**Under-rack carrier robot for rental**

**Who and why**
- A firm rents robots to warehouses for peak seasons. Each unit meets new floors, new staff and careless handling.
- It needs a low, self-driving robot that goes under a rack, lifts it and carries it to a picker.
- 100 units a year.

**Load and motion**
- 300 kg, with the centre of mass up to 100 mm off the middle and 1.0 m above the floor. A warped rack may rest on one small area.
- 1.3 m/s; stops within 1.5 m when laden.
- Turns on the spot, without a rack, inside a 1,100 mm circle.
- Keeps its drive on floors 8 mm out of flat.

**What it must fit**
- Racks: flat underside 330 mm above the floor, 820 mm clear between the legs. The feet must rise at least 20 mm, in 5 s or less.
- Floor codes at the rack places.
- Docks: two sprung pads facing up, 60 mm apart, 20 A at 48 V, with a guide slot 20 mm wide.

**Use**
- 4 hours on a charge at a mean draw of 250 W.
- Indoors, 5 to 40 °C, cardboard dust, drips from spilled goods.
- At most 150 kg, for a van's tail-lift.

**Safety and service**
- ISO 3691-4; people share the aisles. An emergency stop in reach from either side.
- If the battery dies under a rack, one person sets the rack down, still loaded, and pushes the robot out.
- Battery or a damaged outer part changed in 30 minutes with hand tools.

**Cost**
- Works cost below €11,000, with little money tied up in tooling.

**The maker**
- A robot builder with a general workshop for machining, plastics, sheet, tube and welding, and regular suppliers of castings, mouldings, springs, circuit boards, coatings and drive components.

---

**What 330 mm leaves**

The rack's underside decides the height. The plate's top lies at 317 when lowered, so the robot passes with 13 mm to spare. A stroke of 40 raises the rack 27. Everything else must fit below the plate: wheels of 200, the lift's belt, a slot for scanners, and the electronics.

I take three load cases: 300 kg centred, 300 kg with its centre 100 off, and the whole 2.94 kN on one lifting point under a warped rack. The robot itself is estimated at 120 kg.

**An octagon, so that it can turn**

A rectangle as long and wide as this body, 871 x 738 over the screw heads, needs a circle of 1,155 to turn. One that turns in 1,100 could be only 816 long at this width, 55 less than bumper, plugs and fuse use here. Cutting the corners brings the circle to about 970, set by the bumper's corners.

**Castors carry, wheels drive**

If the two drive wheels carried all 420 kg, each would take 2.06 kN, above the 2 kN that the reducer's bearings allow. Fixed wheels between fixed castors would hang free over a dip. So four 300 kg castors carry the rack, and each drive wheel trails on a sprung rocker.

The spring gives 260 N at 197 from the pivot, and the tyre stands at 125: 260 x 197/125 = 410 N. The drive's own weight brings this to about 480 N, laden or not. The rocker swings 4.6 degrees each way, which is 10 mm at the tyre. One tube carries both rockers and keeps the wheels parallel.

With the whole rack on one column and the castors trailing the worst way, one castor takes about 0.85 x 2.94 kN plus 0.05 kN of the robot, 2.6 kN of its 2.94.

**Torque, grip and tipping**

Speeding up at 0.8 m/s² takes 420 x 0.8 = 336 N, plus about 60 N of rolling drag: 20 N m a wheel. A 400 W servo gives 1.27 x 20 x 0.94 = 23.9 N m through its 20:1 reducer, and is rated here at 23. At 1.3 m/s the motor turns at 2,500 of its 3,000 rpm.

Braking asks a friction of 336/960 = 0.35 at the tyres' standing load. But the floor's pull also lifts the trailing rockers and takes 168 x 75/125 = 101 N off each tyre, so it really asks 168/379 = 0.44, or 0.65 with both tyres in 8 mm dips. If the motors fail, the spring brakes stop the robot. Brakes of 1.5 N m would pull 2 x 1.5 x 20/0.94/0.1 = 640 N, since the reducers' friction helps them, and, with 60 N of drag and the rack's centre 1.0 m up and 100 off, tip with about 830 N m. In reverse their pull would also press each tyre down by 320 x 75/125 = 190 N. That leaves the castors (4,120 - 1,340) N x 0.266 m = 740 N m, and the front ones would lift.

So the wheels' brakes have 1.0 N m. They pull about 430 N, which with the drag gives 1.16 m/s², tips with about 660 N m and stops the robot in 0.73 m where the tyres grip. Even with both tyres on an 8 mm crest, the castors hold (4,120 - 1,200) N x 0.266 m = 777 N m going forward. In reverse, with 215 x 75/125 = 130 N more on each tyre, they hold (4,120 - 1,200 - 260) N x 0.266 m = 708 N m.

**Four screws and one belt**

A scissor lift folded to 10 degrees would need 3.05/tan 10° = 17 kN of push. A single central column would have to hold 294 N m from the off-centre rack, in the place where the floor camera looks down. Four Tr20 x 4 screws at 414 x 336 take the tilt as plain thrust and need little height.

One belt turns all four, so they cannot get out of step, and one motor costs less than four. A 200 W servo gives 0.64 x 20 x 0.9 = 11.5 N m, which lifts 6.3 kN at 35% screw efficiency; 3.05 kN is needed with the plate. At 150 rpm the plate rises 10 mm/s, so the stroke takes 4 s. The lead angle is 4 degrees, so the screws hold the load themselves.

Each screw stands on a 51104 thrust bearing. Of its two 6202 bearings, the lower lies inside the hollow pulley, within the belt's width, so belt pull hardly bends the screw. Bronze nuts lift 40 mm rams through lined bushes.

For a dead robot, a 300 mm hexagon bit goes through the left panel and a guide tube into the lift motor's rear shaft. It takes five turns a millimetre, 200 for the stroke.

**A welded box under a loaded deck**

The force runs from plate through rams, nuts, screws and thrust bearings to the deck, then through bulkheads, ribs and shelves to the castors. The shells carry none of it. With the whole rack on one column I estimate 131 MPa in the 4.76 deck, still to be tested, so the deck is S355. The welded frame below it is S235, apart from the S355 pivot tube.

Every €10,000 of tooling would add €100 to each robot in the first year. So frame and shells are laser-cut and folded. Tabs and slots locate the frame plates for welding, which saves a large fixture. The process asks for flat facets, and flat facets suit a rental fleet: a bent panel is unscrewed and replaced. The laser leaves sharp edges, so those that a hand meets are broken by 0.3 before coating, also on the corner panels, on the door posts beside the battery and round the hand openings in ribs, deck and upper frame.

The top plate is 9.53 aluminium, milled, 7 kg. In steel it would be 20 kg, and would use up 13 of the 30 kg between estimate and limit. Screws, nuts, rams and housings are turned; at 400 a year none repays a die.

**Seeing people, and touching things**

Two safety scanners look out through a 25 mm slot all round, at about 230 high. From 1.3 m/s the robot needs 0.13 m to react and 1.3²/1.6 = 1.06 m to brake; the field reaches 1.6 m. A depth camera in the nose looks for lower things. The bumper stands 17 off the front, moves 10 and trips at least one of four switches, wherever it is hit. Two stop buttons sit on diagonally opposite corners.

**Power and cables**

A 48 V, 30 Ah pack holds 1,440 Wh; four hours at 250 W take 1,000. I buy the pack, motors, reducers, wheels, castors, drives, scanners and switchgear complete.

Power leads cross the deck in a duct. Other cables rise through grommets and hang in clips, away from the scanners' view. Only the motors' leads, the floor camera's and the antenna's enter the belt's bay. The wheel motors' leads have slack for the rockers. The boards' small leads have plugs that cannot be swapped.

**Building and mending**

Weld and coat the frame; fit pins, switches and charge shoe. Slide the wheel drives on from the sides, then fit springs and castors. Build the whole lift on the deck and lower it in. The battery slides in from behind, the electronics go on the posts, then the shells, and the plate last. In service the battery comes out behind the rear panel: four panel screws, four battery screws and its plugs.

**Check against the brief**

- Payload of 300 kg: met on paper in wheels, castors and lift with the rack centred, and in their loads with it on one column; the deck is to be tested. Missed for a warped rack that rests only on the plate's side edge: 280 out, it would lean the robot on to one drive wheel, because the castors stand at 212, or at 182 when they trail inward. Then even a rack on one column, 207 out, leans it: 2,943 N x 0.025 m = 74 N m, against 217 N x 0.182 m = 39 from the robot. The plate needs raised pads that end 180 out, so that no rack bears further out; their height has to be worked out from the racks' warp, and comes off the 13 mm under the rack. Castors, screws and deck have to be worked out for a rack at the plate's end too, 246 from the middle where the columns stand at 168.
- Off-centre, high rack: met on paper going forward, also if the motors fail with both tyres on an 8 mm crest: 660 of 777 N m. Not shown in reverse: 660 of 708 leaves little for brakes that hold more than their rating. Their highest torque must come from the supplier, and weaker brakes or softer springs be worked out from it.
- Speed: met, 1.3 m/s.
- Stopping: 1.19 m worked; the friction of 0.44, or 0.65 in dips, is to be tested on dusty floors.
- Turning: met, 970.
- Floor: met for contact, with 10 mm of wheel travel each way; grip in dips is to be tested. With both tyres on an 8 mm crest they press with 2 x 600 N, a little more than the empty robot weighs, so it rocks on its drive wheels there.
- Racks: met at the sides, with 41 each, and in lift, with the feet up 27 in 4 s. What the pads leave of the 13 mm under the rack is to be checked for floors 8 mm out of flat.
- Floor codes: the camera sees 145 x 101 of floor; reading is to be tested.
- Dock: contacts 60 apart and an 18 mm nose for the slot; met. The 6 mm² leads carry the 20 A at 3.3 A/mm²; the contacts' heating is to be tested.
- Four hours: met, with 69% of the pack.
- Mass: 120 kg estimated; to be weighed.
- Dust, drips and heat: to be tested. The lid is sealed and the hood has no spare holes to let drips in, but 2 mm gaps remain round the lift's flanges, and the scanners' slot is open all round.
- ISO 3691-4: missed for low obstacles. Below about 230 only the depth camera sees; it looks only ahead and is not safety rated. The frame's posts also shade a wedge beside each flank, so a turn from rest starts at 10 degrees a second. The bumper covers a stop from the docking speed of 0.08 m/s, not from 0.3. More safety scanners must look out low enough to meet a person lying on the floor, on all sides and in both wedges. Two won't do, because wheels, castors and battery block the view across; their number and places have to be worked out, and they add to the cost. The standard also asks for a warning before the robot moves off, and the model has no buzzer or lamp yet.
- Stop buttons: met in the open, one on each side; reach under a rack is to be tested.
- Recovery: met on paper for setting the rack down; reach to the release button and service socket under a rack, and one person's push, are to be tested. The brakes need 24 V at the service socket if the battery is flat.
- 30-minute repairs: to be tested.
- Cost: not costed; parts and hours must be priced before release. One lift motor, folded sheet without dies and bought drive units serve it.

The model below still lacks the pads, the low scanners and the buzzer or lamp. I won't release it until all are in and the brakes are settled.

design.py (build123d, millimetres) builds the pieces and their assembly, and ends with product, the parts list, where each made piece names the folder of its shop programs. Its other words: bodies: what moves as one, the first standing still; joins: how the copies of a body hold; joints: a tree, each at 0 in the pose drawn; stops: copies that meet at the end of a range; couples: gears, screws, belts and cables; followers: pushed along until they touch; rolls: how it runs on the floor; springs: their two ends; cables: drawn only; order: each copy with the way it comes from, and how far; show: about six seconds of the product at work; along: threaded on before the wire is fixed; bends: pressed aside as the other moves; carries: the load of its use; yearly: how many are made in a year; spec: the ratings, loads, sizes and flows of such a product; drives: what moves each axis; tools: tool points with their payload. Part 1 of 4:

FILE: design.py
"""Warehouse mobile robot: a differential-drive rack carrier with a four-screw lift. The bumper faces -y; the robot's left is +x."""

import math

from build123d import *


# ---------------------------------------------------------------- stock
SKIN, TRAY_T, FRAME_T, PLATE_T, HEAVY_T, SLAB_T = 1.52, 1.9, 3.04, 4.76, 6.35, 9.53
BEND_R = {SKIN: 1.5, TRAY_T: 2, FRAME_T: 4, PLATE_T: 6}
CLEAR = {3: 3.4, 4: 4.5, 5: 5.5, 6: 6.6, 8: 9, 10: 11}  # ISO 273 medium
WIDE = {3: 4, 4: 5, 5: 6.5, 6: 7.5}  # clearance across bends and welds
PITCH = {3: 0.5, 4: 0.7, 5: 0.8, 6: 1, 8: 1.25, 10: 1.5, 12: 1.75}
CLINCH = {4: (5.4, 7.9, 2), 5: (6.4, 8.7, 2), 6: (8.7, 11, 4)}  # self-clinching nuts: shank, body, height
HEAD_BORE = {4: 8, 6: 11}  # seats for ISO 4762 heads
FIT = 0.04  # comes off each spigot and running shaft
EDGE_BREAK, OPENING_D = 0.3, 8.8  # cut edges that a hand meets are broken: outlines, and openings over this size; the holes for clinched nuts stay sharp

# ---------------------------------------------------------------- shells
SKIRT = (366, 279, 195, 424)  # a quarter of the octagon: x and y of the side's corner, then of the end's
HOOD = (312, 256, 175, 379)
HALF_W, HALF_L = SKIRT[0], SKIRT[3]
HEM_Z, KNEE_Z, LEDGE_Z, RIM_Z, TOP_Z = 25, 162, 214, 239, 301
LEAN = 18  # of shoulder and hood, from upright
LEDGE, SEAM = 60, 0.2
WHEEL_GUARD = (45, 24)  # half-width and reach of the ledge over each tyre
SIDE_SCREW_Y, SIDE_SCREW_Z = 153, (55, 139)
CORNER_SCREW_U, CORNER_SCREW_Z, SHOULDER_SCREW = 101, (39, 120), (96, 25)
LEDGE_SCREW_U, LEDGE_SCREW_IN = 86, 27
END_SCREW_X, END_SCREW_Z = 144, 147
LOW_SCREW_X, LOW_SCREW_Z = 168, 88  # behind the bumper
HOOD_SCREW_X, HOOD_SCREW_PITCH = 292, 136
RIM_STAY_W = 18
COVER_X, COVER_Y, COVER_SCREW_X, SLOPE_SCREW_X = 197, 238, 144, 169
LID, LID_RIM, GASKET_T, GASKET_SQUEEZE = (316, 472), 16, 1.5, 0.25  # over the electronics, under the plate
SLOPE = (TOP_Z - RIM_Z) / math.cos(math.radians(LEAN))
PORT_D, PORT_Z = 58, 122
PORT_PITCH = 50  # hole square of the camera
ANTENNA_X = -338
STOP_HOLE = 22.3  # IEC 60947-5-1 push-button hole
SWITCH_PLATE, SWITCH_PITCH = 54, 36
BUTTON_SHIFT, SWITCH_SHIFT = (0, 1), (-10, -1.5)  # from the middle of their facets
SERVICE_PITCH = 46  # brake release, reset button and service socket on the fourth facet

BUMPER_OUT, BUMPER_TRAVEL, BUMPER_Z = 17, 10, (29, 130)
FLAP_T, FLAP_GAP = 1, 2  # a rubber flap carries the top rim on to the panels; it folds once the switches have tripped
WING_L, WING_TOP_L, WING_TIP_Z, WING_DEPTH = 147, 104, 69, 9
NOTCH_D, RELIEF_X, RELIEF_Z, RELIEF_BACK_Z = 66, 126, 65, 62
CHEEK_DEPTH = 13  # the rims beside the relief, which pass under the front panel
BUMPER_PINS = [(-143, 65), (-42, 120), (42, 120), (143, 65)]
BUMPER_SWITCHES = [(-168, 60), (-96, 116), (96, 116), (168, 60)]  # however the bumper tilts, one trips within its first 2 mm
BUMPER_SPRING = dict(wire=1, outer=15, active_coils=2.5, free_length=21, fitted_length=BUMPER_OUT)

# ---------------------------------------------------------------- frame
BASE_Z = 31
FLOOR_Z = BASE_Z + PLATE_T
DECK_Z = LEDGE_Z - SKIN
CEILING_Z = DECK_Z - PLATE_T
BULKHEAD_Y, WEB_X, RIB_X, GUSSET_X = 210, 162, 130, 258  # inner faces
BAY_Y, END_Y = BULKHEAD_Y + FRAME_T, HALF_L - SKIN - PLATE_T  # the end bays lie between these
NOTCH_Y = 398
DECK_SCREW_X, DECK_SCREW_Y = (-270, -100, 100, 270), 232
CORNER_POST_U, CORNER_POST_W = 90, 38
BRACKET_SCREW_X = (322, 342)
POST, POST_D, POST_SPIGOT, POST_THREADS = (168, 253), 19.05, 12, [(8, 18), (6, 13)]  # threads of foot and head: size, depth
UPPER_Z = TOP_Z - SKIN - HEAVY_T
CASTOR, CASTOR_D, CASTOR_W, CASTOR_CROWN, CASTOR_H, CASTOR_TRAIL = (212, 296), 80, 40, 3, 108, 30
CASTOR_PLATE, CASTOR_HOLES, CASTOR_SWING = (100, 85, 5), (40, 30), 76
TAB_L, TAB_H, TAB_PLAY = 20, 2.8, 0.3

# ---------------------------------------------------------------- wheel drives
TRACK, WHEEL_D, WHEEL_W = 600, 200, 50
AXLE_Z = WHEEL_D / 2
ROCKER_X, PIVOT_Y, PIVOT_Z, ROCKER_SWING = 262, -125, 75, 4.6  # the swing lets a wheel stand 10 above or below the castors
FACE_X = ROCKER_X - SLAB_T / 2  # the reducer's flange
PIVOT_D, PIVOT_BORE, CROSS_PIN, BUSH_WALL, BUSH_L, HUB_D, HUB_L = 31.75, 22.225, (5, 45), 2, 19, 47, 44
SUPPORT_T, HUB_ROOM = 2.5, HUB_L + 2 * BUSH_WALL + 0.4  # DIN 988 support rings, and the room between them
STOP_BOLT, NUT_M8_H, BUFFER_H, BUFFER_GAP, WASHER_T = (222, 72), 6.8, 15, 16.8, 3
ROCKER_SPRING = dict(wire=3.6, outer=36, active_coils=8.5, free_length=114, fitted_length=70)  # 260 N; the nut on its cap sets this
SPRING_POCKET, CAP_T = (37, 3), 4
PAD_Z = FLOOR_Z + NUT_M8_H + BUFFER_H + BUFFER_GAP
SPRING_Z = PAD_Z + SLAB_T - SPRING_POCKET[1]
BUMP_Z, CAP_Z = SPRING_Z + BUFFER_GAP, SPRING_Z + ROCKER_SPRING["fitted_length"]
RATIO, REDUCER_L, REDUCER_PILOT = 20, 88, 60
SERVO_SQUARE, SERVO_PILOT, SERVO_CIRCLE, SERVO_SHAFT = 60, 50, 70, 14  # 60 mm servo flange
STATOR_L, BRAKE_L, ENCODER_L = {"Wheel": 75, "Lift": 53}, 25, 22
REAR_SHAFT = {"Wheel": 8, "Lift": ENCODER_L + 5}  # the lift motor's passes through its encoder
AXLE_D, WHEEL_SEAT, WHEEL_KEY = 20, (12, 49), (6, 28, 3.5)  # key DIN 6885: width, length, depth in the shaft

# ---------------------------------------------------------------- lift
PLATE_W, PLATE_L, PLATE_CUT = 560, 492, 34
COLUMN, PLATE_CIRCLE, GREASE_D, GREASE_MOUTH = (207, 168), 62, 12, 20
# The column's heights count from the deck's top
STROKE, OVERRUN, LEAD, SCREW_D = 40, 2, 4, 20
FOOT_D, FOOT_T, FOOT_CIRCLE, TUBE_D, TUBE_SPIGOT, TUBE_TOP = 86, 8, 74, 56, 54, 83
NUT_D, NUT_H, RAM_D, RAM_BORE, RAM_CIRCLE = 48, 16, 40, 24, 32
GUIDE_D, GUIDE_L, WIPER_H = 44, 20, 4
RAM_TOP, RAM_THREAD, FLANGE_D, FLANGE_T = TUBE_TOP + OVERRUN, (4, 8), 80, 10
NUT_SEAT, FLANGE_SEAT, PLATE_SEAT = 10, 5.5, 3  # floors of the counterbores
GUIDE_Z = NUT_H + STROKE + OVERRUN
PLATE_Z = DECK_Z + RAM_TOP + FLANGE_T
THRUST_Z, THRUST_H = -16, 10  # 51104
RADIAL_Z, RADIAL_H, RADIAL_D, JOURNAL_D = -41, 11, 35, 15  # two 6202
PULLEY_Z, PULLEY_L, PULLEY_HUB, PULLEY_FLANGE_D, LIFT_KEY = -56, 32, 14, 70, (5, 12, 3)
THREAD_Z, TAIL_D, TAIL_Z, CREST_GAP = (4, 72), 12, -76, 0.25  # ISO 2904: the screw's root is 15.5 and the nut's 20.5
BELT_PITCH, BELT_TEETH, BELT_W, BELT_BACK, BELT_LAND, PULLEY_TEETH = 5, 400, 25, 1.17, 0.57, 40  # HTD 5M
PITCH_R = PULLEY_TEETH * BELT_PITCH / (2 * math.pi)
BELT_Z = DECK_Z + PULLEY_Z + 1
IDLER, IDLER_D, IDLER_Z, IDLER_H = (62, -99), 44, BELT_Z - 4, 33
SLACK_WAY, SLACK_TRAVEL = -70, (-6, 20)  # the left idler slides along this heading to slacken or tension the belt
GEAR_Y, GEAR_Z, GEAR_DROP, GEAR_REACH, MOTOR_KEY = -175, 145, 70, 50, (5, 25, 3)
MOTOR_Z = GEAR_Z - GEAR_DROP
PULLEY_WINDOW, PULLEY_WINDOW_Z = (110, 100), 140  # in the front bulkhead; it clears both flanges of the motor pulley
# A 6 x 300 hexagon bit (ISO 2936 flats) goes through the left panel and a guide tube into the lift motor's rear shaft end, and winds a dead lift down.
WINDING_SOCKET, WINDING_HOLE, KEY_GUIDE = (6, 10), 10, (12.7, 9.7, 194)  # flats and depth; outside, bore and length
HANGER_X, HANGER_HOLES = 49, (69, 20)
# Half a millimetre past each end of the stroke, a screw's head comes before the lower limit switch, or a rod's end leaves the upper one.
TARGET_R, TARGET_D, TARGET_ROD_L, LIMIT_Z, LIMIT_PAST, LIMIT_GAP, LIMIT_L = 34, (10, 6), 65, 281, 0.5, 0.8, 40

# ---------------------------------------------------------------- electrics
# Behind the rear panel lie the main fuse and the battery, which slides out backward. The drives stand on the deck, under the hood.
BATTERY, BATTERY_Y, BATTERY_EAR_T, BATTERY_SCREW_X, BATTERY_SCREW_Z = (220, 320, 114), 202, 3, 121, (62, 130)
DRIVE_AT, FUSE_AT = (212, 70), (80, 387)
TRAY_X, TRAY_Y, TRAY_SCREW = 155, 240, (168, 100)
TRAY_Z = RIM_Z + TRAY_T
STANDOFF_L, BOARD_T = 8, 1.6
POWER_BOARD, CONTROLLER_BOARD, BOARD_MARGIN = (130, 100), (100, 80), 5
RAIL_X, RAIL_Y, RAIL_L = -62, 92, 250
SCANNER_Y, SCANNER_W, SCANNER_DROP, SCANNER_PLUG_X = 327, 86, 50, -18
SCANNER_FEET = [(-56, -8), (56, -8), (0, 55)]
SHOE_Y, SHOE_T, SLEEVE_D, CONTACT_X = -335, 8, 7, 30
LUG_Z, LUG_T, LUG_D, LUG_L = SHOE_T + 6.8, 1.2, 6.5, 22  # each lug lies between two nuts
CAMERA_Z, CAMERA_W, CAMERA_WINDOW = 141, 44, (100, 70)  # from its lens, 100 high, the camera sees 145 x 101 of floor
GROMMET_D = 35
RISERS = [(100, 70), (-100, 70), (112, GEAR_Y), (46, -261), (-46, -261), (-46, 261), (46, 261)]  # three motors, front sensors, charge leads, rear sensors, battery
TRAY_WAYS, WALL_WAY_Z = [(-105, -55), (105, -45)], 266
DUCT = (32, 400, 16)  # the 48 V leads cross the deck in it
TRAY_CLIPS = [(-142, 226, 90), (-142, 140, 90), (-128, 185, 90), (-128, 100, 90)]  # x, y, heading of the cable
FRAME_CLIPS = [(85, 245), (-85, 245), (60, 260), (-60, 260), (75, -246), (-75, -246), (-95, -260)]  # they keep the hood's leads above the scanners' plane
DECK_CLIPS = [(-288, 268, 0), (-198, 268, 0)]
FEET = {  # screw holes of the bought units
    "Servo drive": [(-40, -36), (40, 36)],
    "Brake chopper": [(-40, -26), (40, 26)],
    "Main fuse": [(-40, 0), (40, 0)],
    "Contactor": [(0, -30), (0, 30)],
    "Computer": [(-50, -57), (50, 57)],
    "Radio": [(-46, 0), (46, 0)],
    "Equipment rail": [(0, -100), (0, 100)],
    "Laser scanner": [(-30, -30), (30, -30), (0, 30)],
    "Charge shoe": [(-45, 28), (45, 28), (0, -40)],
}
UP, DOWN, EAST, WEST, BACK, FRONT = (0, 0, 1), (0, 0, -1), (1, 0, 0), (-1, 0, 0), (0, 1, 0), (0, -1, 0)
PLUG_H, CONTACTS_DEEP, SWITCH_DEEP = 6, 45, 42
SOCKETS = {  # keyed plugs: where each sits on its piece, and the way its cable leaves
    "Battery": {n: ((x, BATTERY[1] / 2, z), BACK) for n, x, z in (("plus", 58, 98), ("minus", 78, 98), ("charge plus", 98, 70), ("charge minus", 84, 56), ("data", -80, 98))},
    "Main fuse": {"in": ((-22, 0, 24), UP), "out": ((22, 0, 24), UP)},
    "Servo drive": {
        **{n: ((x, y, 30), UP) for n, x, y in (("supply", 20, 0), ("can in", -8, -20), ("can out", -8, 20), ("safety", -28, 0), ("logic in", 36, -20), ("logic out", 36, 20))},
        **{n: ((-48, y, 16), WEST) for n, y in (("motor", 8), ("encoder", -8))},
    },
    "Brake chopper": {"supply": ((0, 0, 30), UP)},
    "Wheel motor stator": {"power": ((30, 0, -45), EAST)},
    "Lift motor stator": {"power": ((30, 0, -40), EAST)},
    "Motor brake": {"coil": ((30, 0, -14), EAST)},
    "Wheel motor encoder": {"signal": ((30, 0, -11), EAST)},
    "Lift motor encoder": {"signal": ((30, 0, -11), EAST)},
    "Contactor": {"in": ((12, -24, 36), FRONT), "out": ((-12, -24, 36), FRONT), "coil": ((-12, 24, 20), BACK)},
    "Computer": {
        **{n: ((x, -50, 18), FRONT) for n, x in (("controller", -30), ("front scanner", -10), ("docking camera", 10), ("floor camera", 40))},
        **{n: ((x, 50, 18), BACK) for n, x in (("supply", -45), ("rear scanner", -25), ("radio", 10))},
    },
    "Radio": {"data": ((0, -25, 18), FRONT), "supply": ((-25, 0, 26), UP), "antenna": ((25, 0, 26), UP)},
    "Safety relay": {
        **{n: ((-45, 15 * k - 37.5, 20), WEST) for k, n in enumerate(("right brake", "right drive", "rear scanner", "release", "reset", "rear stop"))},
        **{n: ((45, 15 * k - 37.5, 20), EAST) for k, n in enumerate(("contactor", "status", "lift brake", "left brake", "front stop", "supply"))},
        **{n: ((x, y, 30), UP) for n, x, y in (("precharge", -38, -30), ("bumper", 38, -36), ("front scanner", 38, -18), ("lift drive", 38, 0), ("left drive", 38, 18))},
    },
    "Terminal block": {"in": ((45, 9, 20), EAST), "relay": ((20, -9, 30), UP), "controller": ((20, 9, 30), UP), "service": ((-45, 0, 20), WEST)},
    "Converter 24 V": {"in": ((-45, -15, 20), WEST), "through": ((-45, 15, 20), WEST), "out": ((45, 0, 20), EAST)},
    "Converter 12 V": {"in": ((-45, 0, 20), WEST), "through": ((-45, 17, 20), WEST), "computer": ((45, -15, 20), EAST), "radio": ((45, 15, 20), EAST)},
    "Laser scanner": {n: ((SCANNER_PLUG_X, SCANNER_W / 2, z), BACK) for n, z in (("link", 10), ("safety", 26))},
    "Docking camera": {"link": ((0, 0, 32), UP)},
    "Floor camera": {"link": ((0, 0, 20), UP)},
    "Button contacts": {"loop": ((0, 0, -CONTACTS_DEEP), DOWN)},
    "Main switch body": {"in": ((-10, 8, -SWITCH_DEEP), DOWN), "out": ((10, 8, -SWITCH_DEEP), DOWN)},
}
POWER_PLUGS = {
    "battery": (-8, -38), "contactor": (28, -38), "precharge": (-50, 38), "sense": (-39, 38),
    "logic": (-23, 38), "chopper": (-4, 38), "right drive": (13, 38), "left drive": (30, 38), "lift drive": (47, 38)}
CONTROLLER_PLUGS = {"supply": (-33, 32), "status": (-16, 32), "lower limit": (16, 32), "upper limit": (32, 32), "computer": (41, 14), "drives": (41, -15), "sense": (-32, -31)}


# ================================================================ geometry
def sin(degrees):
    return math.sin(math.radians(degrees))


def cos(degrees):
    return math.cos(math.radians(degrees))


def tan(degrees):
    return math.tan(math.radians(degrees))


SIDES, QUARTERS = (1, -1), [(1, -1), (1, 1), (-1, 1), (-1, -1)]
ON_BASE, FLIP, HALF_TURNS = (Align.CENTER, Align.CENTER, Align.MIN), Rot(180, 0, 0), [Rot(0, 0, 0), Rot(0, 0, 180)]


def four(x, y):
    return [(i * x, j * y) for i, j in QUARTERS]


def circle_of(d, count, start=0):
    return [(d / 2 * cos(start + 360 * k / count), d / 2 * sin(start + 360 * k / count)) for k in range(count)]


def mirrored(half):
    """An outline from its right half."""
    return [*half, *[(-x, y) for x, y in reversed(half)]]


def quartered(quarter):
    """An outline from its first quarter."""
    return mirrored([*[(x, -y) for x, y in reversed(quarter)], *quarter])


def turns(octagon):
    """The angles by which the outline turns at the side's corner and at the end's."""
    a, b, c, d = octagon
    end = math.degrees(math.atan2(d - b, a - c))
    return 90 - end, end


def inset(octagon, by):
    """The two corners of a quarter, moved in."""
    (a, b, c, d), (side, end) = octagon, turns(octagon)
    return [(a - by, b - by * tan(side / 2)), (c - by * tan(end / 2), d - by)]


def wall(x, y, z, out):
    """A place on an upright face: z points out of it and y up."""
    return Plane((x, y, z), x_dir=(-out[1], out[0], 0), z_dir=out).location


def facet(octagon, i, j, z=0):
    a, b, c, d = octagon
    return wall(i * (a + c) / 2, j * (b + d) / 2, z, (i * (d - b), j * (a - c), 0))


def abreast(x):
    """The places of two like frame plates that stand lengthwise, left and right."""
    return [wall(face, 0, 0, EAST) for face in (x, -x - FRAME_T)]


def spread(places, points, z=0, turn=Rot()):
    return [place * Pos(x, y, z) * turn for place in places for x, y in points]


def lifted(places, z, turn=Rot()):
    return spread(places, [(0, 0)], z, turn)


# The belt runs anticlockwise round these wheels: x, y and pitch radius, negative where its back bears.
BELT_WHEELS = [*[(x, y, PITCH_R) for x, y in four(*COLUMN)], (-IDLER[0], IDLER[1], -IDLER_D / 2 - BELT_BACK), (0, GEAR_Y, PITCH_R), (*IDLER, -IDLER_D / 2 - BELT_BACK)]


def belt_spans():
    """For each wheel: the heading on which the belt meets it (radians), the length wrapped on it, and the free run after it."""
    runs = []
    for (x0, y0, r0), (x1, y1, r1) in zip(BELT_WHEELS, BELT_WHEELS[1:] + BELT_WHEELS[:1]):
        run = math.sqrt((x1 - x0) ** 2 + (y1 - y0) ** 2 - (r1 - r0) ** 2)
        runs.append((math.atan2(y1 - y0, x1 - x0) - math.atan2(r1 - r0, run), run))
    return [(runs[k - 1][0], (runs[k][0] - runs[k - 1][0]) * r % (math.tau * abs(r)), runs[k][1]) for k, (_, _, r) in enumerate(BELT_WHEELS)]


BELT_SPANS = belt_spans()
BELT_STARTS = [sum(wrap + run for _, wrap, run in BELT_SPANS[:k]) for k in range(len(BELT_SPANS) + 1)]
TOOTH_STEP = BELT_STARTS[-1] / BELT_TEETH


def belt_point(along, out):
    """The point so far along the pitch line, and so far toward the belt's back."""
    along %= BELT_STARTS[-1]
    k = max(k for k, start in enumerate(BELT_STARTS[:-1]) if start <= along)
    (x, y, r), (heading, wrap, _), along = BELT_WHEELS[k], BELT_SPANS[k], along - BELT_STARTS[k]
    heading, free = heading + min(along, wrap) / r, max(along - wrap, 0)
    return x + (r + out) * math.sin(heading) + free * math.cos(heading), y - (r + out) * math.cos(heading) + free * math.sin(heading)


def in_mesh(k, z):
    """The place of pulley k, with a groove on a tooth of the belt."""
    return Pos(*BELT_WHEELS[k][:2], z) * Rot(0, 0, math.degrees(BELT_SPANS[k][0] + -BELT_STARTS[k] % TOOTH_STEP / PITCH_R) - 90)


def keyway(d, z, key):
    """The middle of a keyway's floor, on the +x side of a shaft along z."""
    return Plane((d / 2 - key[2], 0, z), x_dir=UP, z_dir=EAST).location


# ================================================================ where each copy stands
SIDE_WALLS = [wall(i * HALF_W, 0, 0, (i, 0, 0)) for i in SIDES]
END_WALLS = [wall(0, -HALF_L, 0, FRONT), wall(0, HALF_L, 0, BACK)]
FACETS = [(facet(SKIRT, i, j), -i * j) for i, j in QUARTERS]  # each with the way along it to the side panel
SHOULDER = Pos(0, KNEE_Z) * Rot(-LEAN, 0, 0)
MID_SLOPE = Rot(-LEAN, 0, 0) * Pos(0, -SLOPE / 2)
FRONT_STOP, RESET, REAR_STOP, SWITCH = [facet(HOOD, i, j, TOP_Z) * MID_SLOPE * Pos(*shift) for (i, j), shift in zip(QUARTERS, [BUTTON_SHIFT] * 3 + [SWITCH_SHIFT])]
STOPS = [FRONT_STOP, REAR_STOP]
RELEASE, SERVICE = [RESET * Pos(i * SERVICE_PITCH, 0) for i in SIDES]
END_SLOPES = [turn * wall(0, -HOOD[3], TOP_Z, FRONT) * MID_SLOPE for turn in HALF_TURNS]
NOSE = END_WALLS[:1]
PORT = spread(NOSE, [(0, PORT_Z)], END_Y - HALF_L, Rot(0, 180, 0))
CASTORS = [Pos(x, y, CASTOR_H) * Rot(0, 0, -90) for x, y in four(*CASTOR)]
AXLES = [Plane((i * FACE_X, 0, AXLE_Z), x_dir=UP, z_dir=(i, 0, 0)).location for i in SIDES]
PIVOTS = [wall(i * ROCKER_X, PIVOT_Y, PIVOT_Z, EAST) for i in SIDES]
PIVOT_FACES = [place * turn for place in PIVOTS for turn in (Rot(), FLIP)]
RODS = [Pos(i * STOP_BOLT[0], STOP_BOLT[1]) * turn for i, turn in zip(SIDES, HALF_TURNS)]
BATTERY_SCREWS = [wall(i * BATTERY_SCREW_X, BAY_Y, z, BACK) for i in SIDES for z in BATTERY_SCREW_Z]
COLUMNS = [Pos(x, y, DECK_Z) for x, y in four(*COLUMN)]
SPINDLES = [in_mesh(k, DECK_Z) for k in range(4)]
IDLERS = [Pos(i * IDLER[0], IDLER[1]) for i in SIDES]
GEAR, GEAR_SHAFT = Pos(0, GEAR_Y, GEAR_Z), in_mesh(5, GEAR_Z)
MOTORS = {"Wheel": lifted(AXLES, -REDUCER_L), "Lift": [GEAR * Plane((GEAR_REACH, 0, -GEAR_DROP), x_dir=UP, z_dir=WEST).location]}
SERVO_HOLES, FOOT_HOLES, RAM_HOLES = circle_of(SERVO_CIRCLE, 4, 45), circle_of(FOOT_CIRCLE, 4, 45), circle_of(RAM_CIRCLE, 3, 45)
TARGETS = [(-TARGET_R * cos(45), j * TARGET_R * sin(45)) for j in SIDES]
FLANGE_THREADS = [*circle_of(PLATE_CIRCLE, 4), *TARGETS]
LIMITS = [wall(TRAY_X, COLUMN[1] + y, LIMIT_Z, EAST) for _, y in TARGETS]
SCANNERS = [turn * Pos(0, -SCANNER_Y, CEILING_Z - SCANNER_DROP) for turn in HALF_TURNS]
ANTENNA, SHOE, ORIGIN = [Pos(ANTENNA_X, 0, LEDGE_Z)], [Pos(0, SHOE_Y, BASE_Z - SHOE_T)], [Pos()]
WHEEL_KEYWAY, LIFT_KEYWAY, MOTOR_KEYWAY = keyway(AXLE_D, 30, WHEEL_KEY), keyway(JOURNAL_D, PULLEY_Z + 8, LIFT_KEY), keyway(SERVO_SHAFT, 34, MOTOR_KEY)
SET_SCREW = wall(SERVO_SHAFT / 2 + 10, 0, 32, EAST)  # in the motor pulley's hub, on the key
LID_Z, (LID_X, LID_Y) = TOP_Z - SKIN + GASKET_T - GASKET_SQUEEZE, [(size - LID_RIM) / 2 for size in LID]
LID_HOLES = [*four(LID_X, LID_Y), *four(LID_X, LID_Y / 3), (0, LID_Y), (0, -LID_Y)]

PLACES = {
    # frame
    "Base plate": [Pos(0, 0, BASE_Z)],
    "Bulkhead": [wall(0, -BULKHEAD_Y, 0, BACK)],
    "Rear bulkhead": [wall(0, BULKHEAD_Y, 0, FRONT)],
    "Web": abreast(WEB_X),
    "Key guide": [wall(WEB_X, GEAR_Y, MOTOR_Z, EAST)],
    "Rib": [turn * place for turn in HALF_TURNS[::-1] for place in abreast(RIB_X)],
    "Castor shelf": [turn * Pos(0, 0, CASTOR_H + PLATE_T / 2) * Rot(0, over, 0) * Pos(0, 0, -PLATE_T / 2) for turn in HALF_TURNS[::-1] for over in (0, 180)],
    "Shelf gusset": [turn * place for turn in HALF_TURNS[::-1] for place in abreast(GUSSET_X)],
    "End plate": lifted(NOSE, END_Y - HALF_L),
    "Door post": [wall(0, END_Y + PLATE_T / 2, 0, out) * Pos(0, 0, -PLATE_T / 2) for out in (FRONT, BACK)],
    "Corner post": [place * Pos(way * CORNER_POST_U, 0, -SKIN) for place, way in FACETS],
    "Deck nut": spread(HALF_TURNS, [(x, -DECK_SCREW_Y) for x in DECK_SCREW_X], CEILING_Z - FRAME_T, FLIP),
    "Side bracket": spread(SIDE_WALLS, [(j * SIDE_SCREW_Y, 0) for j in SIDES], -SKIN),
    "Side bracket screw": spread(ORIGIN, [p for x in BRACKET_SCREW_X for p in four(x, SIDE_SCREW_Y)], FLOOR_Z + PLATE_T),
    "Deck": [Pos(0, 0, CEILING_Z)],
    "Deck screw": spread(HALF_TURNS, [(x, -DECK_SCREW_Y) for x in DECK_SCREW_X], DECK_Z),
    "Post": spread(ORIGIN, four(*POST), DECK_Z),
    "Post foot screw": spread(ORIGIN, four(*POST), CEILING_Z, FLIP),
    "Post head screw": spread(ORIGIN, four(*POST), TOP_Z),
    "Upper frame": [Pos(0, 0, UPPER_Z)],
    **dict.fromkeys(("Castor plate", "Castor fork", "Castor wheel"), CASTORS),
    "Castor screw": spread(CASTORS, four(*CASTOR_HOLES), PLATE_T),
    "Castor nut": spread(CASTORS, four(*CASTOR_HOLES), -CASTOR_PLATE[2], FLIP),
    # wheel drives
    "Rocker arm": [wall(i * ROCKER_X - SLAB_T / 2, 0, AXLE_Z, EAST) for i in SIDES],
    "Rocker hub": PIVOTS,
    "Rocker pad": lifted(RODS, PAD_Z),
    "Rocker bush": lifted(PIVOT_FACES, HUB_L / 2),
    "Pivot axle": [wall(0, PIVOT_Y, PIVOT_Z, EAST)],
    "Pivot washer": lifted(PIVOT_FACES, HUB_ROOM / 2),
    "Axle cross pin": lifted(PIVOT_FACES, HUB_ROOM / 2 + SUPPORT_T + CROSS_PIN[0] / 2, Rot(0, 90, 0)),
    **dict.fromkeys(("Wheel reducer housing", "Wheel reducer output", "Wheel hub", "Wheel tyre"), AXLES),
    "Wheel reducer screw": spread(AXLES, SERVO_HOLES, SLAB_T),
    "Wheel key": [place * WHEEL_KEYWAY for place in AXLES],
    "Wheel washer": lifted(AXLES, WHEEL_SEAT[1]),
    "Wheel screw": lifted(AXLES, WHEEL_SEAT[1] + WASHER_T),
    **{f"{axis} {name}": places for axis, places in MOTORS.items() for name in ("reducer input", "motor stator", "motor rotor")},
    **{f"{axis} motor brake": lifted(places, -STATOR_L[axis]) for axis, places in MOTORS.items()},
    **{f"{axis} motor encoder": lifted(places, -STATOR_L[axis] - BRAKE_L) for axis, places in MOTORS.items()},
    **{f"{axis} motor screw": spread(places, SERVO_HOLES, -8, FLIP) for axis, places in MOTORS.items()},
    "Stop bolt": lifted(RODS, BASE_Z, FLIP),
    "Stop bolt nut": lifted(RODS, FLOOR_Z),
    "Droop buffer": lifted(RODS, FLOOR_Z + NUT_M8_H),
    "Bump buffer": lifted(RODS, BUMP_Z),
    "Rocker spring": lifted(RODS, SPRING_Z),
    "Spring cap": lifted(RODS, CAP_Z),
    "Spring nut": lifted(RODS, CAP_Z + CAP_T),
    # lift
    **dict.fromkeys(("Bearing housing", "Guide tube", "Lift nut", "Ram"), COLUMNS),
    **dict.fromkeys(("Thrust bearing housing washer", "Thrust bearing balls", "Thrust bearing shaft washer"), lifted(COLUMNS, THRUST_Z)),
    **dict.fromkeys(("Radial bearing outer ring", "Radial bearing inner ring"), [place * Pos(0, 0, RADIAL_Z + z) for place in COLUMNS for z in (RADIAL_H, 0)]),
    "Lift screw": SPINDLES,
    "Pulley shim": lifted(COLUMNS, PULLEY_Z + PULLEY_HUB),
    "Pulley key": [place * LIFT_KEYWAY for place in SPINDLES],
    "Column pulley": lifted(SPINDLES, PULLEY_Z),
    "Pulley flange": lifted(COLUMNS, PULLEY_Z - FRAME_T),
    "Pulley nut": lifted(COLUMNS, PULLEY_Z - FRAME_T, FLIP),
    "Guide bush": lifted(COLUMNS, GUIDE_Z + 0.5),
    "Wiper": lifted(COLUMNS, TUBE_TOP - WIPER_H),
    "Column screw": spread(COLUMNS, FOOT_HOLES, 2 * FOOT_T),
    "Column nut": spread(COLUMNS, FOOT_HOLES, -PLATE_T, FLIP),
    "Ram foot screw": spread(COLUMNS, RAM_HOLES, NUT_SEAT, FLIP),
    "Ram flange": lifted(COLUMNS, RAM_TOP),
    "Ram head screw": spread(COLUMNS, RAM_HOLES, RAM_TOP + FLANGE_SEAT),
    "Top plate": [Pos(0, 0, PLATE_Z)],
    "Top plate screw": spread(COLUMNS, circle_of(PLATE_CIRCLE, 4), RAM_TOP + FLANGE_T + PLATE_SEAT),
    "Limit target screw": spread(COLUMNS[1:2], TARGETS[:1], LIMIT_Z - DECK_Z + LIMIT_PAST + 6, FLIP),
    "Limit target rod": spread(COLUMNS[1:2], TARGETS[1:], LIMIT_Z - DECK_Z - LIMIT_PAST - STROKE + TARGET_ROD_L),
    "Limit target nut": [COLUMNS[1] * Pos(x, y, RAM_TOP) * Rot(0, 0, -15 * j) * FLIP for (x, y), j in zip(TARGETS, SIDES)],
    "Lift belt": [Pos(0, 0, BELT_Z)],
    **dict.fromkeys(("Idler sleeve", "Idler roller"), lifted(IDLERS, IDLER_Z)),
    "Idler spacer": lifted(IDLERS, IDLER_Z + IDLER_H),
    "Idler screw": lifted(IDLERS, IDLER_Z, FLIP),
    "Idler washer": lifted(IDLERS, DECK_Z),
    "Idler nut": lifted(IDLERS, DECK_Z + 2),
    **dict.fromkeys(("Motor hanger", "Lift reducer housing"), [GEAR]),
    "Hanger nut": spread([Pos(0, GEAR_Y)], four(*HANGER_HOLES), CEILING_Z - FRAME_T, FLIP),
    "Hanger screw": spread([Pos(0, GEAR_Y)], four(*HANGER_HOLES), DECK_Z),
    "Lift reducer output": [GEAR_SHAFT],
    "Lift reducer screw": spread([GEAR], SERVO_HOLES, FRAME_T),
    "Motor key": [GEAR_SHAFT * MOTOR_KEYWAY],
    "Motor pulley": [in_mesh(5, BELT_Z - 1)],
    "Pulley set screw": [in_mesh(5, BELT_Z - 1) * SET_SCREW],
    # electrics below the deck
    "Battery": [Pos(0, BATTERY_Y, FLOOR_Z)],
    "Battery screw": lifted(BATTERY_SCREWS, BATTERY_EAR_T),
    "Battery nut": lifted(BATTERY_SCREWS, -FRAME_T, FLIP),
    "Main fuse": [Pos(*FUSE_AT, CEILING_Z) * FLIP],
    "Charge shoe": SHOE,
    "Charge shoe sleeve": spread(SHOE, FEET["Charge shoe"]),
    "Charge shoe screw": spread(SHOE, FEET["Charge shoe"], 0, FLIP),
    "Charge contact": spread(SHOE, [(i * CONTACT_X, 0) for i in SIDES]),
    "Charge contact nut": [p for z in (SHOE_T, LUG_Z + LUG_T) for p in spread(SHOE, mirrored([(CONTACT_X, 0)]), z)],
    "Charge lug": spread(SHOE, mirrored([(CONTACT_X, 0)]), LUG_Z),
    "Camera bracket": [wall(0, -CAMERA_W / 2, FLOOR_Z + CEILING_Z, BACK) * HALF_TURNS[1]],
    "Camera bracket screw": [Pos(i * 21, -43, CEILING_Z - FRAME_T) * FLIP for i in SIDES],
    "Floor camera": [Pos(0, 0, CAMERA_Z)],
    "Floor camera screw": [wall(i * 12, -CAMERA_W / 2 - FRAME_T, CAMERA_Z, FRONT) for i in SIDES],
    **dict.fromkeys(("Docking camera", "Camera bezel"), PORT),
    "Port screw": spread(PORT, four(PORT_PITCH / 2, PORT_PITCH / 2), 4),
    **dict.fromkeys(("Laser scanner", "Scanner plate"), SCANNERS),
    "Scanner screw": spread(SCANNERS, FEET["Laser scanner"], -FRAME_T, FLIP),
    "Scanner standoff": spread(SCANNERS, SCANNER_FEET),
    "Scanner plate screw": spread(SCANNERS, SCANNER_FEET, -FRAME_T, FLIP),
    "Deck grommet": spread(ORIGIN, RISERS, CEILING_Z),
    "Deck clip": [Pos(x, y, CEILING_Z) * Rot(0, 0, heading) * FLIP for x, y, heading in DECK_CLIPS],
    # electrics under the hood
    "Servo drive": [Pos(-DRIVE_AT[0], DRIVE_AT[1], DECK_Z) * HALF_TURNS[1], *spread(ORIGIN, four(*DRIVE_AT)[:2], DECK_Z)],
    "Brake chopper": spread(ORIGIN, four(*DRIVE_AT)[3:], DECK_Z),
    "Cable duct": [Pos(0, 0, DECK_Z)],
    "Tray clip": [Pos(x, y, TRAY_Z) * Rot(0, 0, heading) for x, y, heading in TRAY_CLIPS],
    "Frame clip": spread(ORIGIN, FRAME_CLIPS, UPPER_Z, FLIP),
    "Electronics tray": [Pos(0, 0, RIM_Z)],
    "Tray screw": spread(ORIGIN, four(*TRAY_SCREW), UPPER_Z - TRAY_T, FLIP),
    "Tray grommet": spread(ORIGIN, TRAY_WAYS, RIM_Z) + [wall(i * (TRAY_X - TRAY_T), j * DRIVE_AT[1], WALL_WAY_Z, (i, 0, 0)) for i, j in QUARTERS],
    "Power board": [Pos(-75, -165, RIM_Z + STANDOFF_L)],
    "Controller board": [Pos(89, -175, RIM_Z + STANDOFF_L)],
    "Contactor": [Pos(14, -140, TRAY_Z)],
    "Computer": [Pos(85, 65, TRAY_Z)],
    "Radio": [Pos(72, 190, TRAY_Z)],
    "Equipment rail": [Pos(RAIL_X, RAIL_Y, TRAY_Z)],
    **{name: [Pos(RAIL_X, y, TRAY_Z)] for name, y in (("Safety relay", 17), ("Terminal block", 82), ("Converter 24 V", 129), ("Converter 12 V", 187))},
    "Limit switch": [wall(COLUMN[0] + x - d / 2 - LIMIT_GAP, COLUMN[1] + y, LIMIT_Z, EAST) for (x, y), d in zip(TARGETS, TARGET_D)],
    "Limit switch nut": [place * side for place in LIMITS for side in (Pos(), Pos(0, 0, -TRAY_T) * FLIP)],
    # shells and fittings
    "Left panel": SIDE_WALLS[:1],
    "Right panel": SIDE_WALLS[1:],
    "Front panel": END_WALLS[:1],
    "Rear panel": END_WALLS[1:],
    "Corner panel A": [place for place, way in FACETS if way > 0],
    "Corner panel B": [place for place, way in FACETS if way < 0],
    "Side panel screw": spread(SIDE_WALLS, [(j * SIDE_SCREW_Y, z) for j in SIDES for z in SIDE_SCREW_Z]),
    "End panel screw": spread(END_WALLS, mirrored([(END_SCREW_X, END_SCREW_Z), (LOW_SCREW_X, LOW_SCREW_Z)])),
    "Corner panel screw": [place * Pos(way * CORNER_SCREW_U, z) for place, way in FACETS for z in CORNER_SCREW_Z],
    "Upper corner screw": [place * SHOULDER * Pos(way * SHOULDER_SCREW[0], SHOULDER_SCREW[1]) for place, way in FACETS],
    "Ledge screw": spread([place for place, _ in FACETS], [(i * LEDGE_SCREW_U, LEDGE_Z) for i in SIDES], -LEDGE_SCREW_IN, Rot(-90, 0, 0)),
    "Hood": [Pos(0, 0, TOP_Z)],
    "Rim stay": [turn * Pos(0, 0, RIM_Z + TRAY_T / 2) * Rot(0, over, 0) for turn in HALF_TURNS for over in (0, 180)],
    "Hood screw": [Pos(i * HOOD_SCREW_X, (k - 1.5) * HOOD_SCREW_PITCH, TOP_Z) for i in SIDES for k in range(4)],
    "Hood nut": spread(END_SLOPES, [(i * SLOPE_SCREW_X, 0) for i in SIDES], -SKIN, FLIP),
    "End cover": lifted(HALF_TURNS[::-1], TOP_Z + SKIN),
    "Cover top screw": spread(ORIGIN, four(COVER_SCREW_X, POST[1]), TOP_Z + SKIN),
    "Cover slope screw": spread(END_SLOPES, [(i * SLOPE_SCREW_X, 0) for i in SIDES], SKIN),
    "Lid gasket": [Pos(0, 0, TOP_Z - SKIN)],
    "Lid": [Pos(0, 0, LID_Z)],
    "Lid screw": spread(ORIGIN, LID_HOLES, LID_Z + SKIN),
    "Bumper": lifted(NOSE, BUMPER_OUT),
    "Bumper flap": [Pos(0, -HALF_L, BUMPER_Z[1] + FLAP_T / 2) * turn for turn in (FLIP, HALF_TURNS[1])],
    "Bumper screw": spread(NOSE, BUMPER_PINS, BUMPER_OUT),
    "Bumper pin": spread(NOSE, BUMPER_PINS, END_Y - HALF_L - 1),
    "Bumper bush": spread(NOSE, BUMPER_PINS, END_Y - HALF_L, FLIP),
    "Bumper spring": spread(NOSE, BUMPER_PINS, -SKIN),
    **dict.fromkeys(("Bumper switch", "Bumper switch plunger"), spread(NOSE, BUMPER_SWITCHES, -SKIN)),
    "Bumper switch nut": spread(NOSE, BUMPER_SWITCHES, END_Y - HALF_L, FLIP),
    **dict.fromkeys(("Emergency stop body", "Emergency stop head", "Emergency stop nut", "Emergency stop contacts"), STOPS),
    **dict.fromkeys(("Reset button body", "Reset button cap", "Reset button nut", "Reset button contacts"), [RESET]),
    **dict.fromkeys(("Release button body", "Release button cap", "Release button nut", "Release button contacts"), [RELEASE]),
    "Service socket": [SERVICE],
    "Service socket nut": lifted([SERVICE], -SKIN, FLIP),
    **dict.fromkeys(("Main switch plate", "Main switch face", "Main switch body", "Main switch knob"), [SWITCH]),
    "Main switch screw": spread([SWITCH], four(SWITCH_PITCH / 2, SWITCH_PITCH / 2), 1.8),
    **dict.fromkeys(("Antenna base", "Antenna", "Antenna flag"), ANTENNA),
    "Antenna nut": lifted(ANTENNA, -SKIN, FLIP),
}
TRAY_UNITS = ("Contactor", "Computer", "Radio")
BOARD_HOLES = {name: four(size[0] / 2 - BOARD_MARGIN, size[1] / 2 - BOARD_MARGIN) for name, size in (("Power board", POWER_BOARD), ("Controller board", CONTROLLER_BOARD))}
BOARD_HOLES["Power board"].append((0, 0))
EAR_T = 3.5  # the feet of the bought units
PLACES |= {
    "Drive screw": [p for name in ("Servo drive", "Brake chopper", "Main fuse") for p in spread(PLACES[name], FEET[name], EAR_T)],
    "Unit screw": [p for name in TRAY_UNITS for p in spread(PLACES[name], FEET[name], EAR_T)],
    "Rail screw": spread(PLACES["Equipment rail"], FEET["Equipment rail"], 1),
    "Tray nut": [p for name in (*TRAY_UNITS, "Equipment rail") for p in spread(PLACES[name], FEET[name], -TRAY_T, FLIP)],
    "Board standoff": [p for name, holes in BOARD_HOLES.items() for p in spread(PLACES[name], holes, -STANDOFF_L)],
    "Board screw": [p for name, holes in BOARD_HOLES.items() for p in spread(PLACES[name], holes, BOARD_T)],
}
SHELF_Z, POST_X = CASTOR_H + PLATE_T, SKIRT[2] - 10
TABS = {  # these locate the plates for welding: a plate's two faces, and for each piece that takes its tabs their roots and turns
    "Bulkhead": ((-FRAME_T, 0), {"Base plate": [(x, FLOOR_Z, 0) for x in (-320, -110, 110, 320)]}),
    "Rear bulkhead": ((-FRAME_T, 0), {"Base plate": [(x, FLOOR_Z, 0) for x in (-320, -146, 146, 320)]}),
    "Web": ((0, FRAME_T), {"Base plate": [(y, FLOOR_Z, 0) for y in (-175, 150)], "Deck": [(0, CEILING_Z, 180)]}),
    "Rib": ((0, FRAME_T), {"Base plate": [(y, FLOOR_Z, 0) for y in (236, 372)]}),
    "Castor shelf": ((0, PLATE_T), {"Bulkhead": [(x, BAY_Y, 0) for x in (190, 240)], "Rib": [(RIB_X + FRAME_T, y, -90) for y in (260, 360)]}),
    "Shelf gusset": ((0, FRAME_T), {"Castor shelf": [(CASTOR[1], SHELF_Z, 0)]}),
    "End plate": ((0, PLATE_T), {"Base plate": [(i * 155, FLOOR_Z, 0) for i in SIDES]}),
    "Door post": ((0, PLATE_T), {"Base plate": [(155, FLOOR_Z, 0)]}),
    "Rocker arm": ((0, SLAB_T), {"Rocker pad": [(STOP_BOLT[1], PAD_Z + SLAB_T - AXLE_Z, 0)]}),
}


# ================================================================ features; each works on the piece being built
def slab(outline, height, place=Pos(), radius=0, mode=Mode.ADD):
    with BuildSketch(Plane(place)) as sketch:
        Polygon(*outline, align=None)
        if radius:
            fillet(sketch.vertices(), radius)
    extrude(sketch.sketch, amount=height, dir=Plane(place).z_dir, mode=mode)


def block(width, length, z0, z1, radius=0, points=((0, 0),), place=Pos(), mode=Mode.ADD):
    for x, y in points:
        slab(four(width / 2, length / 2), z1 - z0, place * Pos(x, y, z0), radius, mode)


def boss(d, z0, z1, points=((0, 0),), place=Pos(), mode=Mode.ADD):
    with BuildSketch(Plane(place * Pos(0, 0, z0))) as sketch:
        with Locations(*points):
            Circle(d / 2)
    extrude(sketch.sketch, amount=z1 - z0, mode=mode)


def holes(d, points=((0, 0),), z0=-10, z1=10, place=Pos()):
    boss(d, z0, z1, points, place, Mode.SUBTRACT)


def windows(width, length, radius, points, place=Pos()):
    block(width, length, -10, 10, radius, points, place, Mode.SUBTRACT)


def hexagon(flats, z0, z1, mode=Mode.ADD):
    slab(circle_of(flats / cos(30), 6), z1 - z0, Pos(0, 0, z0), mode=mode)


def under(piece, name):
    """Where the copies of name stand, in the plane of a flat piece."""
    return [tuple((PLACES[piece][0].inverse() * place).position)[:2] for place in PLACES[name]]


def chamfered(profile):
    """A turned profile's corners; a third number breaks that corner."""
    points = []
    for before, (r, z, *size), after in zip(profile[-1:] + profile, profile, profile[1:] + profile[:1]):
        for other in (before, after) if size else ():
            share = size[0] / math.dist((r, z), other[:2])
            points.append((r + (other[0] - r) * share, z + (other[1] - z) * share))
        points += [] if size else [(r, z)]
    return points


def turned(profile, place=Pos(), mode=Mode.ADD):
    with BuildSketch(Plane(place * Plane.XZ.location)) as sketch:
        Polygon(*chamfered(profile), align=None)
    revolve(sketch.sketch, Axis(place), mode=mode)


def groove(d, z, width):
    with BuildSketch(Plane.XY.offset(z)) as ring:
        Circle(d)
        Circle(d / 2, mode=Mode.SUBTRACT)
    extrude(ring.sketch, amount=width, mode=Mode.SUBTRACT)


def setback(angle, t):
    """From the sharp outer corner of a bend to where its radius begins."""
    return (BEND_R[t] + t) * tan(angle / 2)


def flange(place, a, b, angle, t, outline):
    """Bends the sheet under place along a to b, downward if the angle is positive, and adds the leaf that lies to the left.

    outline: a length, or the leaf's corners from b round to a, x from the bend's middle and y from its end. Gives the leaf's place.
    """
    half, pivot = math.dist(a, b) / 2, -t - BEND_R[t] if angle > 0 else BEND_R[t]
    root = place * Pos((a[0] + b[0]) / 2, (a[1] + b[1]) / 2) * Rot(0, 0, math.degrees(math.atan2(b[1] - a[1], b[0] - a[0])))
    with BuildSketch(Plane(root * Pos(0, 0, -t / 2) * Plane.XZ.location)) as section:
        Rectangle(2 * half, t)
    revolve(section.sketch, Axis((root * Pos(0, 0, pivot)).position, Plane(root).x_dir * -angle), abs(angle))
    leaf = root * Pos(0, 0, pivot) * Rot(-angle, 0, 0) * Pos(0, 0, -pivot)
    slab([(-half, 0), (half, 0), *(outline if isinstance(outline, list) else mirrored([(half, outline)]))], -t, leaf)
    return leaf


def bevel(edge, normals):
    """The metal that comes off a square edge; normals: those of its two faces, at its middle."""
    section = Face(Wire.make_polygon([edge @ 0.5, *[edge @ 0.5 - normal * EDGE_BREAK for normal in normals]]))
    return sweep(edge.location_at(0) * edge.location_at(0.5).inverse() * section, edge, mode=Mode.PRIVATE)


def break_edges(blank, t, open_bends=False):
    """A sheet piece with the edges of its outline and its openings broken on both faces. open_bends: its bends end in the open, not in seams."""
    with BuildPart() as piece:
        add(blank)
        normals = {}
        for face in piece.faces():
            for edge in face.edges():
                normals.setdefault(edge, []).append(face.normal_at(edge @ 0.5))
        square = {edge for edge, pair in normals.items() if abs(pair[0].dot(pair[-1])) < 0.01}
        leaves = [face for face in piece.faces().filter_by(GeomType.PLANE) if 2 * face.area / face.outer_wire().length > t]
        rims = [wire for leaf in leaves for wire in leaf.wires() if wire.length > math.pi * OPENING_D]
        closed = [edge for rim in rims if square.issuperset(rim.edges()) for edge in rim.edges()]
        bend_ends = [edge for edge in square if open_bends and edge.geom_type == GeomType.CIRCLE and not edge.is_closed]
        folded = square.intersection(bend_ends + [edge for rim in rims for edge in rim.edges()]).difference(closed)  # where a rim runs over bends
        bevels = [bevel(edge, pair) for edge, pair in normals.items() if edge in folded]
        if closed:
            chamfer(closed, EDGE_BREAK)
        if bevels:
            add(bevels, mode=Mode.SUBTRACT)
    return piece.part


def hat(half_width, half_length, height, brim, brim_half_length, t):
    """A channel that stands on z = 0, with a brim turned out from each wall."""
    back = setback(90, t)
    block(2 * (half_width - back), 2 * half_length, 0, t)
    for turn in HALF_TURNS:
        side = flange(turn * Pos(0, 0, t), (half_width - back, half_length), (half_width - back, -half_length), -90, t, height - 2 * back)
        flange(side, (-brim_half_length, height - 2 * back), (brim_half_length, height - 2 * back), 90, t, brim)


def angle_bracket(width, top, foot, t):
    """An upright leaf with a foot on the base plate."""
    bottom = FLOOR_Z + setback(90, t)
    slab(mirrored([(width / 2, bottom), (width / 2, top - 4), (width / 2 - 4, top)]), -t)
    flange(Pos(), (width / 2, bottom), (-width / 2, bottom), 90, t, foot - setback(90, t))


def tabs(name):
    (z0, z1), hosts = TABS[name]
    for x, y, turn in (root for roots in hosts.values() for root in roots):
        slab(mirrored([(TAB_L / 2 - 1, -TAB_H), (TAB_L / 2, 1 - TAB_H), (TAB_L / 2, 0)]), z1 - z0, Pos(x, y, z0) * Rot(0, 0, turn))


def slots(host, copy=0):
    """Cuts the slots for all tabs that stand in this copy of host."""
    for name, ((z0, z1), hosts) in TABS.items():
        for x, y, turn in hosts.get(host, []):
            for place in spread(PLACES[name], [(x, y)], 0, Rot(0, 0, turn)):
                block(TAB_L + TAB_PLAY, 2 * SLAB_T + 1, z0 - TAB_PLAY / 2, z1 + TAB_PLAY / 2, place=PLACES[host][copy].inverse() * place, mode=Mode.SUBTRACT)


def plugs(name):
    for point, way in SOCKETS[name].values():
        block(11, 11, -1, PLUG_H, 2, place=Plane(point, z_dir=way).location)


def pulley_teeth(length):
    with BuildSketch() as sketch:
        Circle(PITCH_R - BELT_LAND)
        with PolarLocations(PITCH_R - BELT_LAND + 1, PULLEY_TEETH):
            SlotOverall(6.4, 3.2, mode=Mode.SUBTRACT)  # HTD 5M groove, 2.2 deep
    extrude(sketch.sketch, amount=length)


def key_shape(key, place=Pos(), mode=Mode.ADD):
    with BuildSketch(Plane(place)) as sketch:
        SlotOverall(key[1], key[0])
    extrude(sketch.sketch, amount=key[0], mode=mode)

def keyway_reach(d, key):
    return d / 2 + key[0] - key[2] + 0.3


def hub_keyway(d, key, z0, z1):
    """DIN 6885 keyway, toward +x."""
    reach = keyway_reach(d, key)
    block(reach, key[0], z0, z1, points=[(reach / 2, 0)], mode=Mode.SUBTRACT)


# ================================================================ shells
def shell(length, left_turn, right_turn, guard=None):
    """A panel of the lower shell: skirt, shoulder and ledge, mitred at both ends."""

    def ends(depth, y, middle=0):
        return [(depth * tan(left_turn / 2) + SEAM - length / 2 - middle, y), (length / 2 - SEAM - depth * tan(right_turn / 2) - middle, y)]

    def middle(depth):
        return depth * (tan(left_turn / 2) - tan(right_turn / 2)) / 2

    knee, crest = setback(LEAN, SKIN), setback(90 - LEAN, SKIN)
    rise, depth = (LEDGE_Z - KNEE_Z) / cos(LEAN) - knee - crest, (LEDGE_Z - KNEE_Z) * tan(LEAN) + crest
    slab(ends(SKIN, HEM_Z) + ends(SKIN, KNEE_Z - knee)[::-1], -SKIN)
    top = ends(depth, rise, middle(SKIN))
    shoulder = flange(Pos(), *ends(SKIN, KNEE_Z - knee), LEAN, SKIN, top[::-1])
    left, right = ends(depth + LEDGE, LEDGE, middle(depth))
    tongue = mirrored([(guard[0] + guard[1], LEDGE), (guard[0], LEDGE + guard[1])]) if guard else []
    flange(shoulder, *top, 90 - LEAN, SKIN, [right, *tongue, left])


ON_LEDGE = Pos(0, LEDGE_Z) * Rot(-90, 0, 0)  # y runs inward from the skirt


def side_panel():
    shell(2 * SKIRT[1], turns(SKIRT)[0], turns(SKIRT)[0], WHEEL_GUARD)
    holes(WIDE[5], under("Left panel", "Side panel screw")[:4])


def left_panel_blank():
    with BuildPart() as panel:
        side_panel()
        holes(WINDING_HOLE, under("Left panel", "Key guide"))
    return panel.part


def make_left_panel():
    return break_edges(left_panel_blank(), SKIN)


def right_panel_blank():
    with BuildPart() as panel:
        side_panel()
        holes(6.5, [(0, HALF_W + ANTENNA_X)], -3, 3, ON_LEDGE)  # SMA bulkhead, 1/4-36
    return panel.part


def make_right_panel():
    return break_edges(right_panel_blank(), SKIN)


def end_panel():
    shell(2 * SKIRT[2], turns(SKIRT)[1], turns(SKIRT)[1])
    holes(WIDE[5], under("Front panel", "End panel screw")[:4])
    windows(SCANNER_W + 3, SCANNER_W + 3, 4, [(0, HALF_L - SCANNER_Y)], ON_LEDGE)


def front_panel_blank():
    with BuildPart() as panel:
        end_panel()
        holes(PORT_D, [(0, PORT_Z)])
        holes(17, BUMPER_PINS + BUMPER_SWITCHES)
        slab(mirrored([(RELIEF_X + 32, 0), (RELIEF_X + 32, 46), (RIB_X, 52), (RIB_X, RELIEF_BACK_Z)]), -SKIN, mode=Mode.SUBTRACT)
    return panel.part


def make_front_panel():
    return break_edges(front_panel_blank(), SKIN)


def rear_panel_blank():
    with BuildPart() as panel:
        end_panel()
        windows(PORT_D, 5, 2, [(0, PORT_Z + 8 * k) for k in range(-3, 4)])  # vents of the battery bay
    return panel.part


def make_rear_panel():
    return break_edges(rear_panel_blank(), SKIN)


def corner_panel(way):
    with BuildPart() as panel:
        shell(math.dist(SKIRT[:2], SKIRT[2:]), *turns(SKIRT)[::-way])
        holes(WIDE[5], [(way * CORNER_SCREW_U, z) for z in CORNER_SCREW_Z])
        holes(WIDE[5], [(way * SHOULDER_SCREW[0], SHOULDER_SCREW[1])], place=SHOULDER)
        holes(WIDE[3], [(i * LEDGE_SCREW_U, LEDGE_SCREW_IN) for i in SIDES], -3, 3, ON_LEDGE)
    return panel.part


def make_corner_panel_a():
    return break_edges(corner_panel(1), SKIN)


def make_corner_panel_b():
    return break_edges(corner_panel(-1), SKIN)
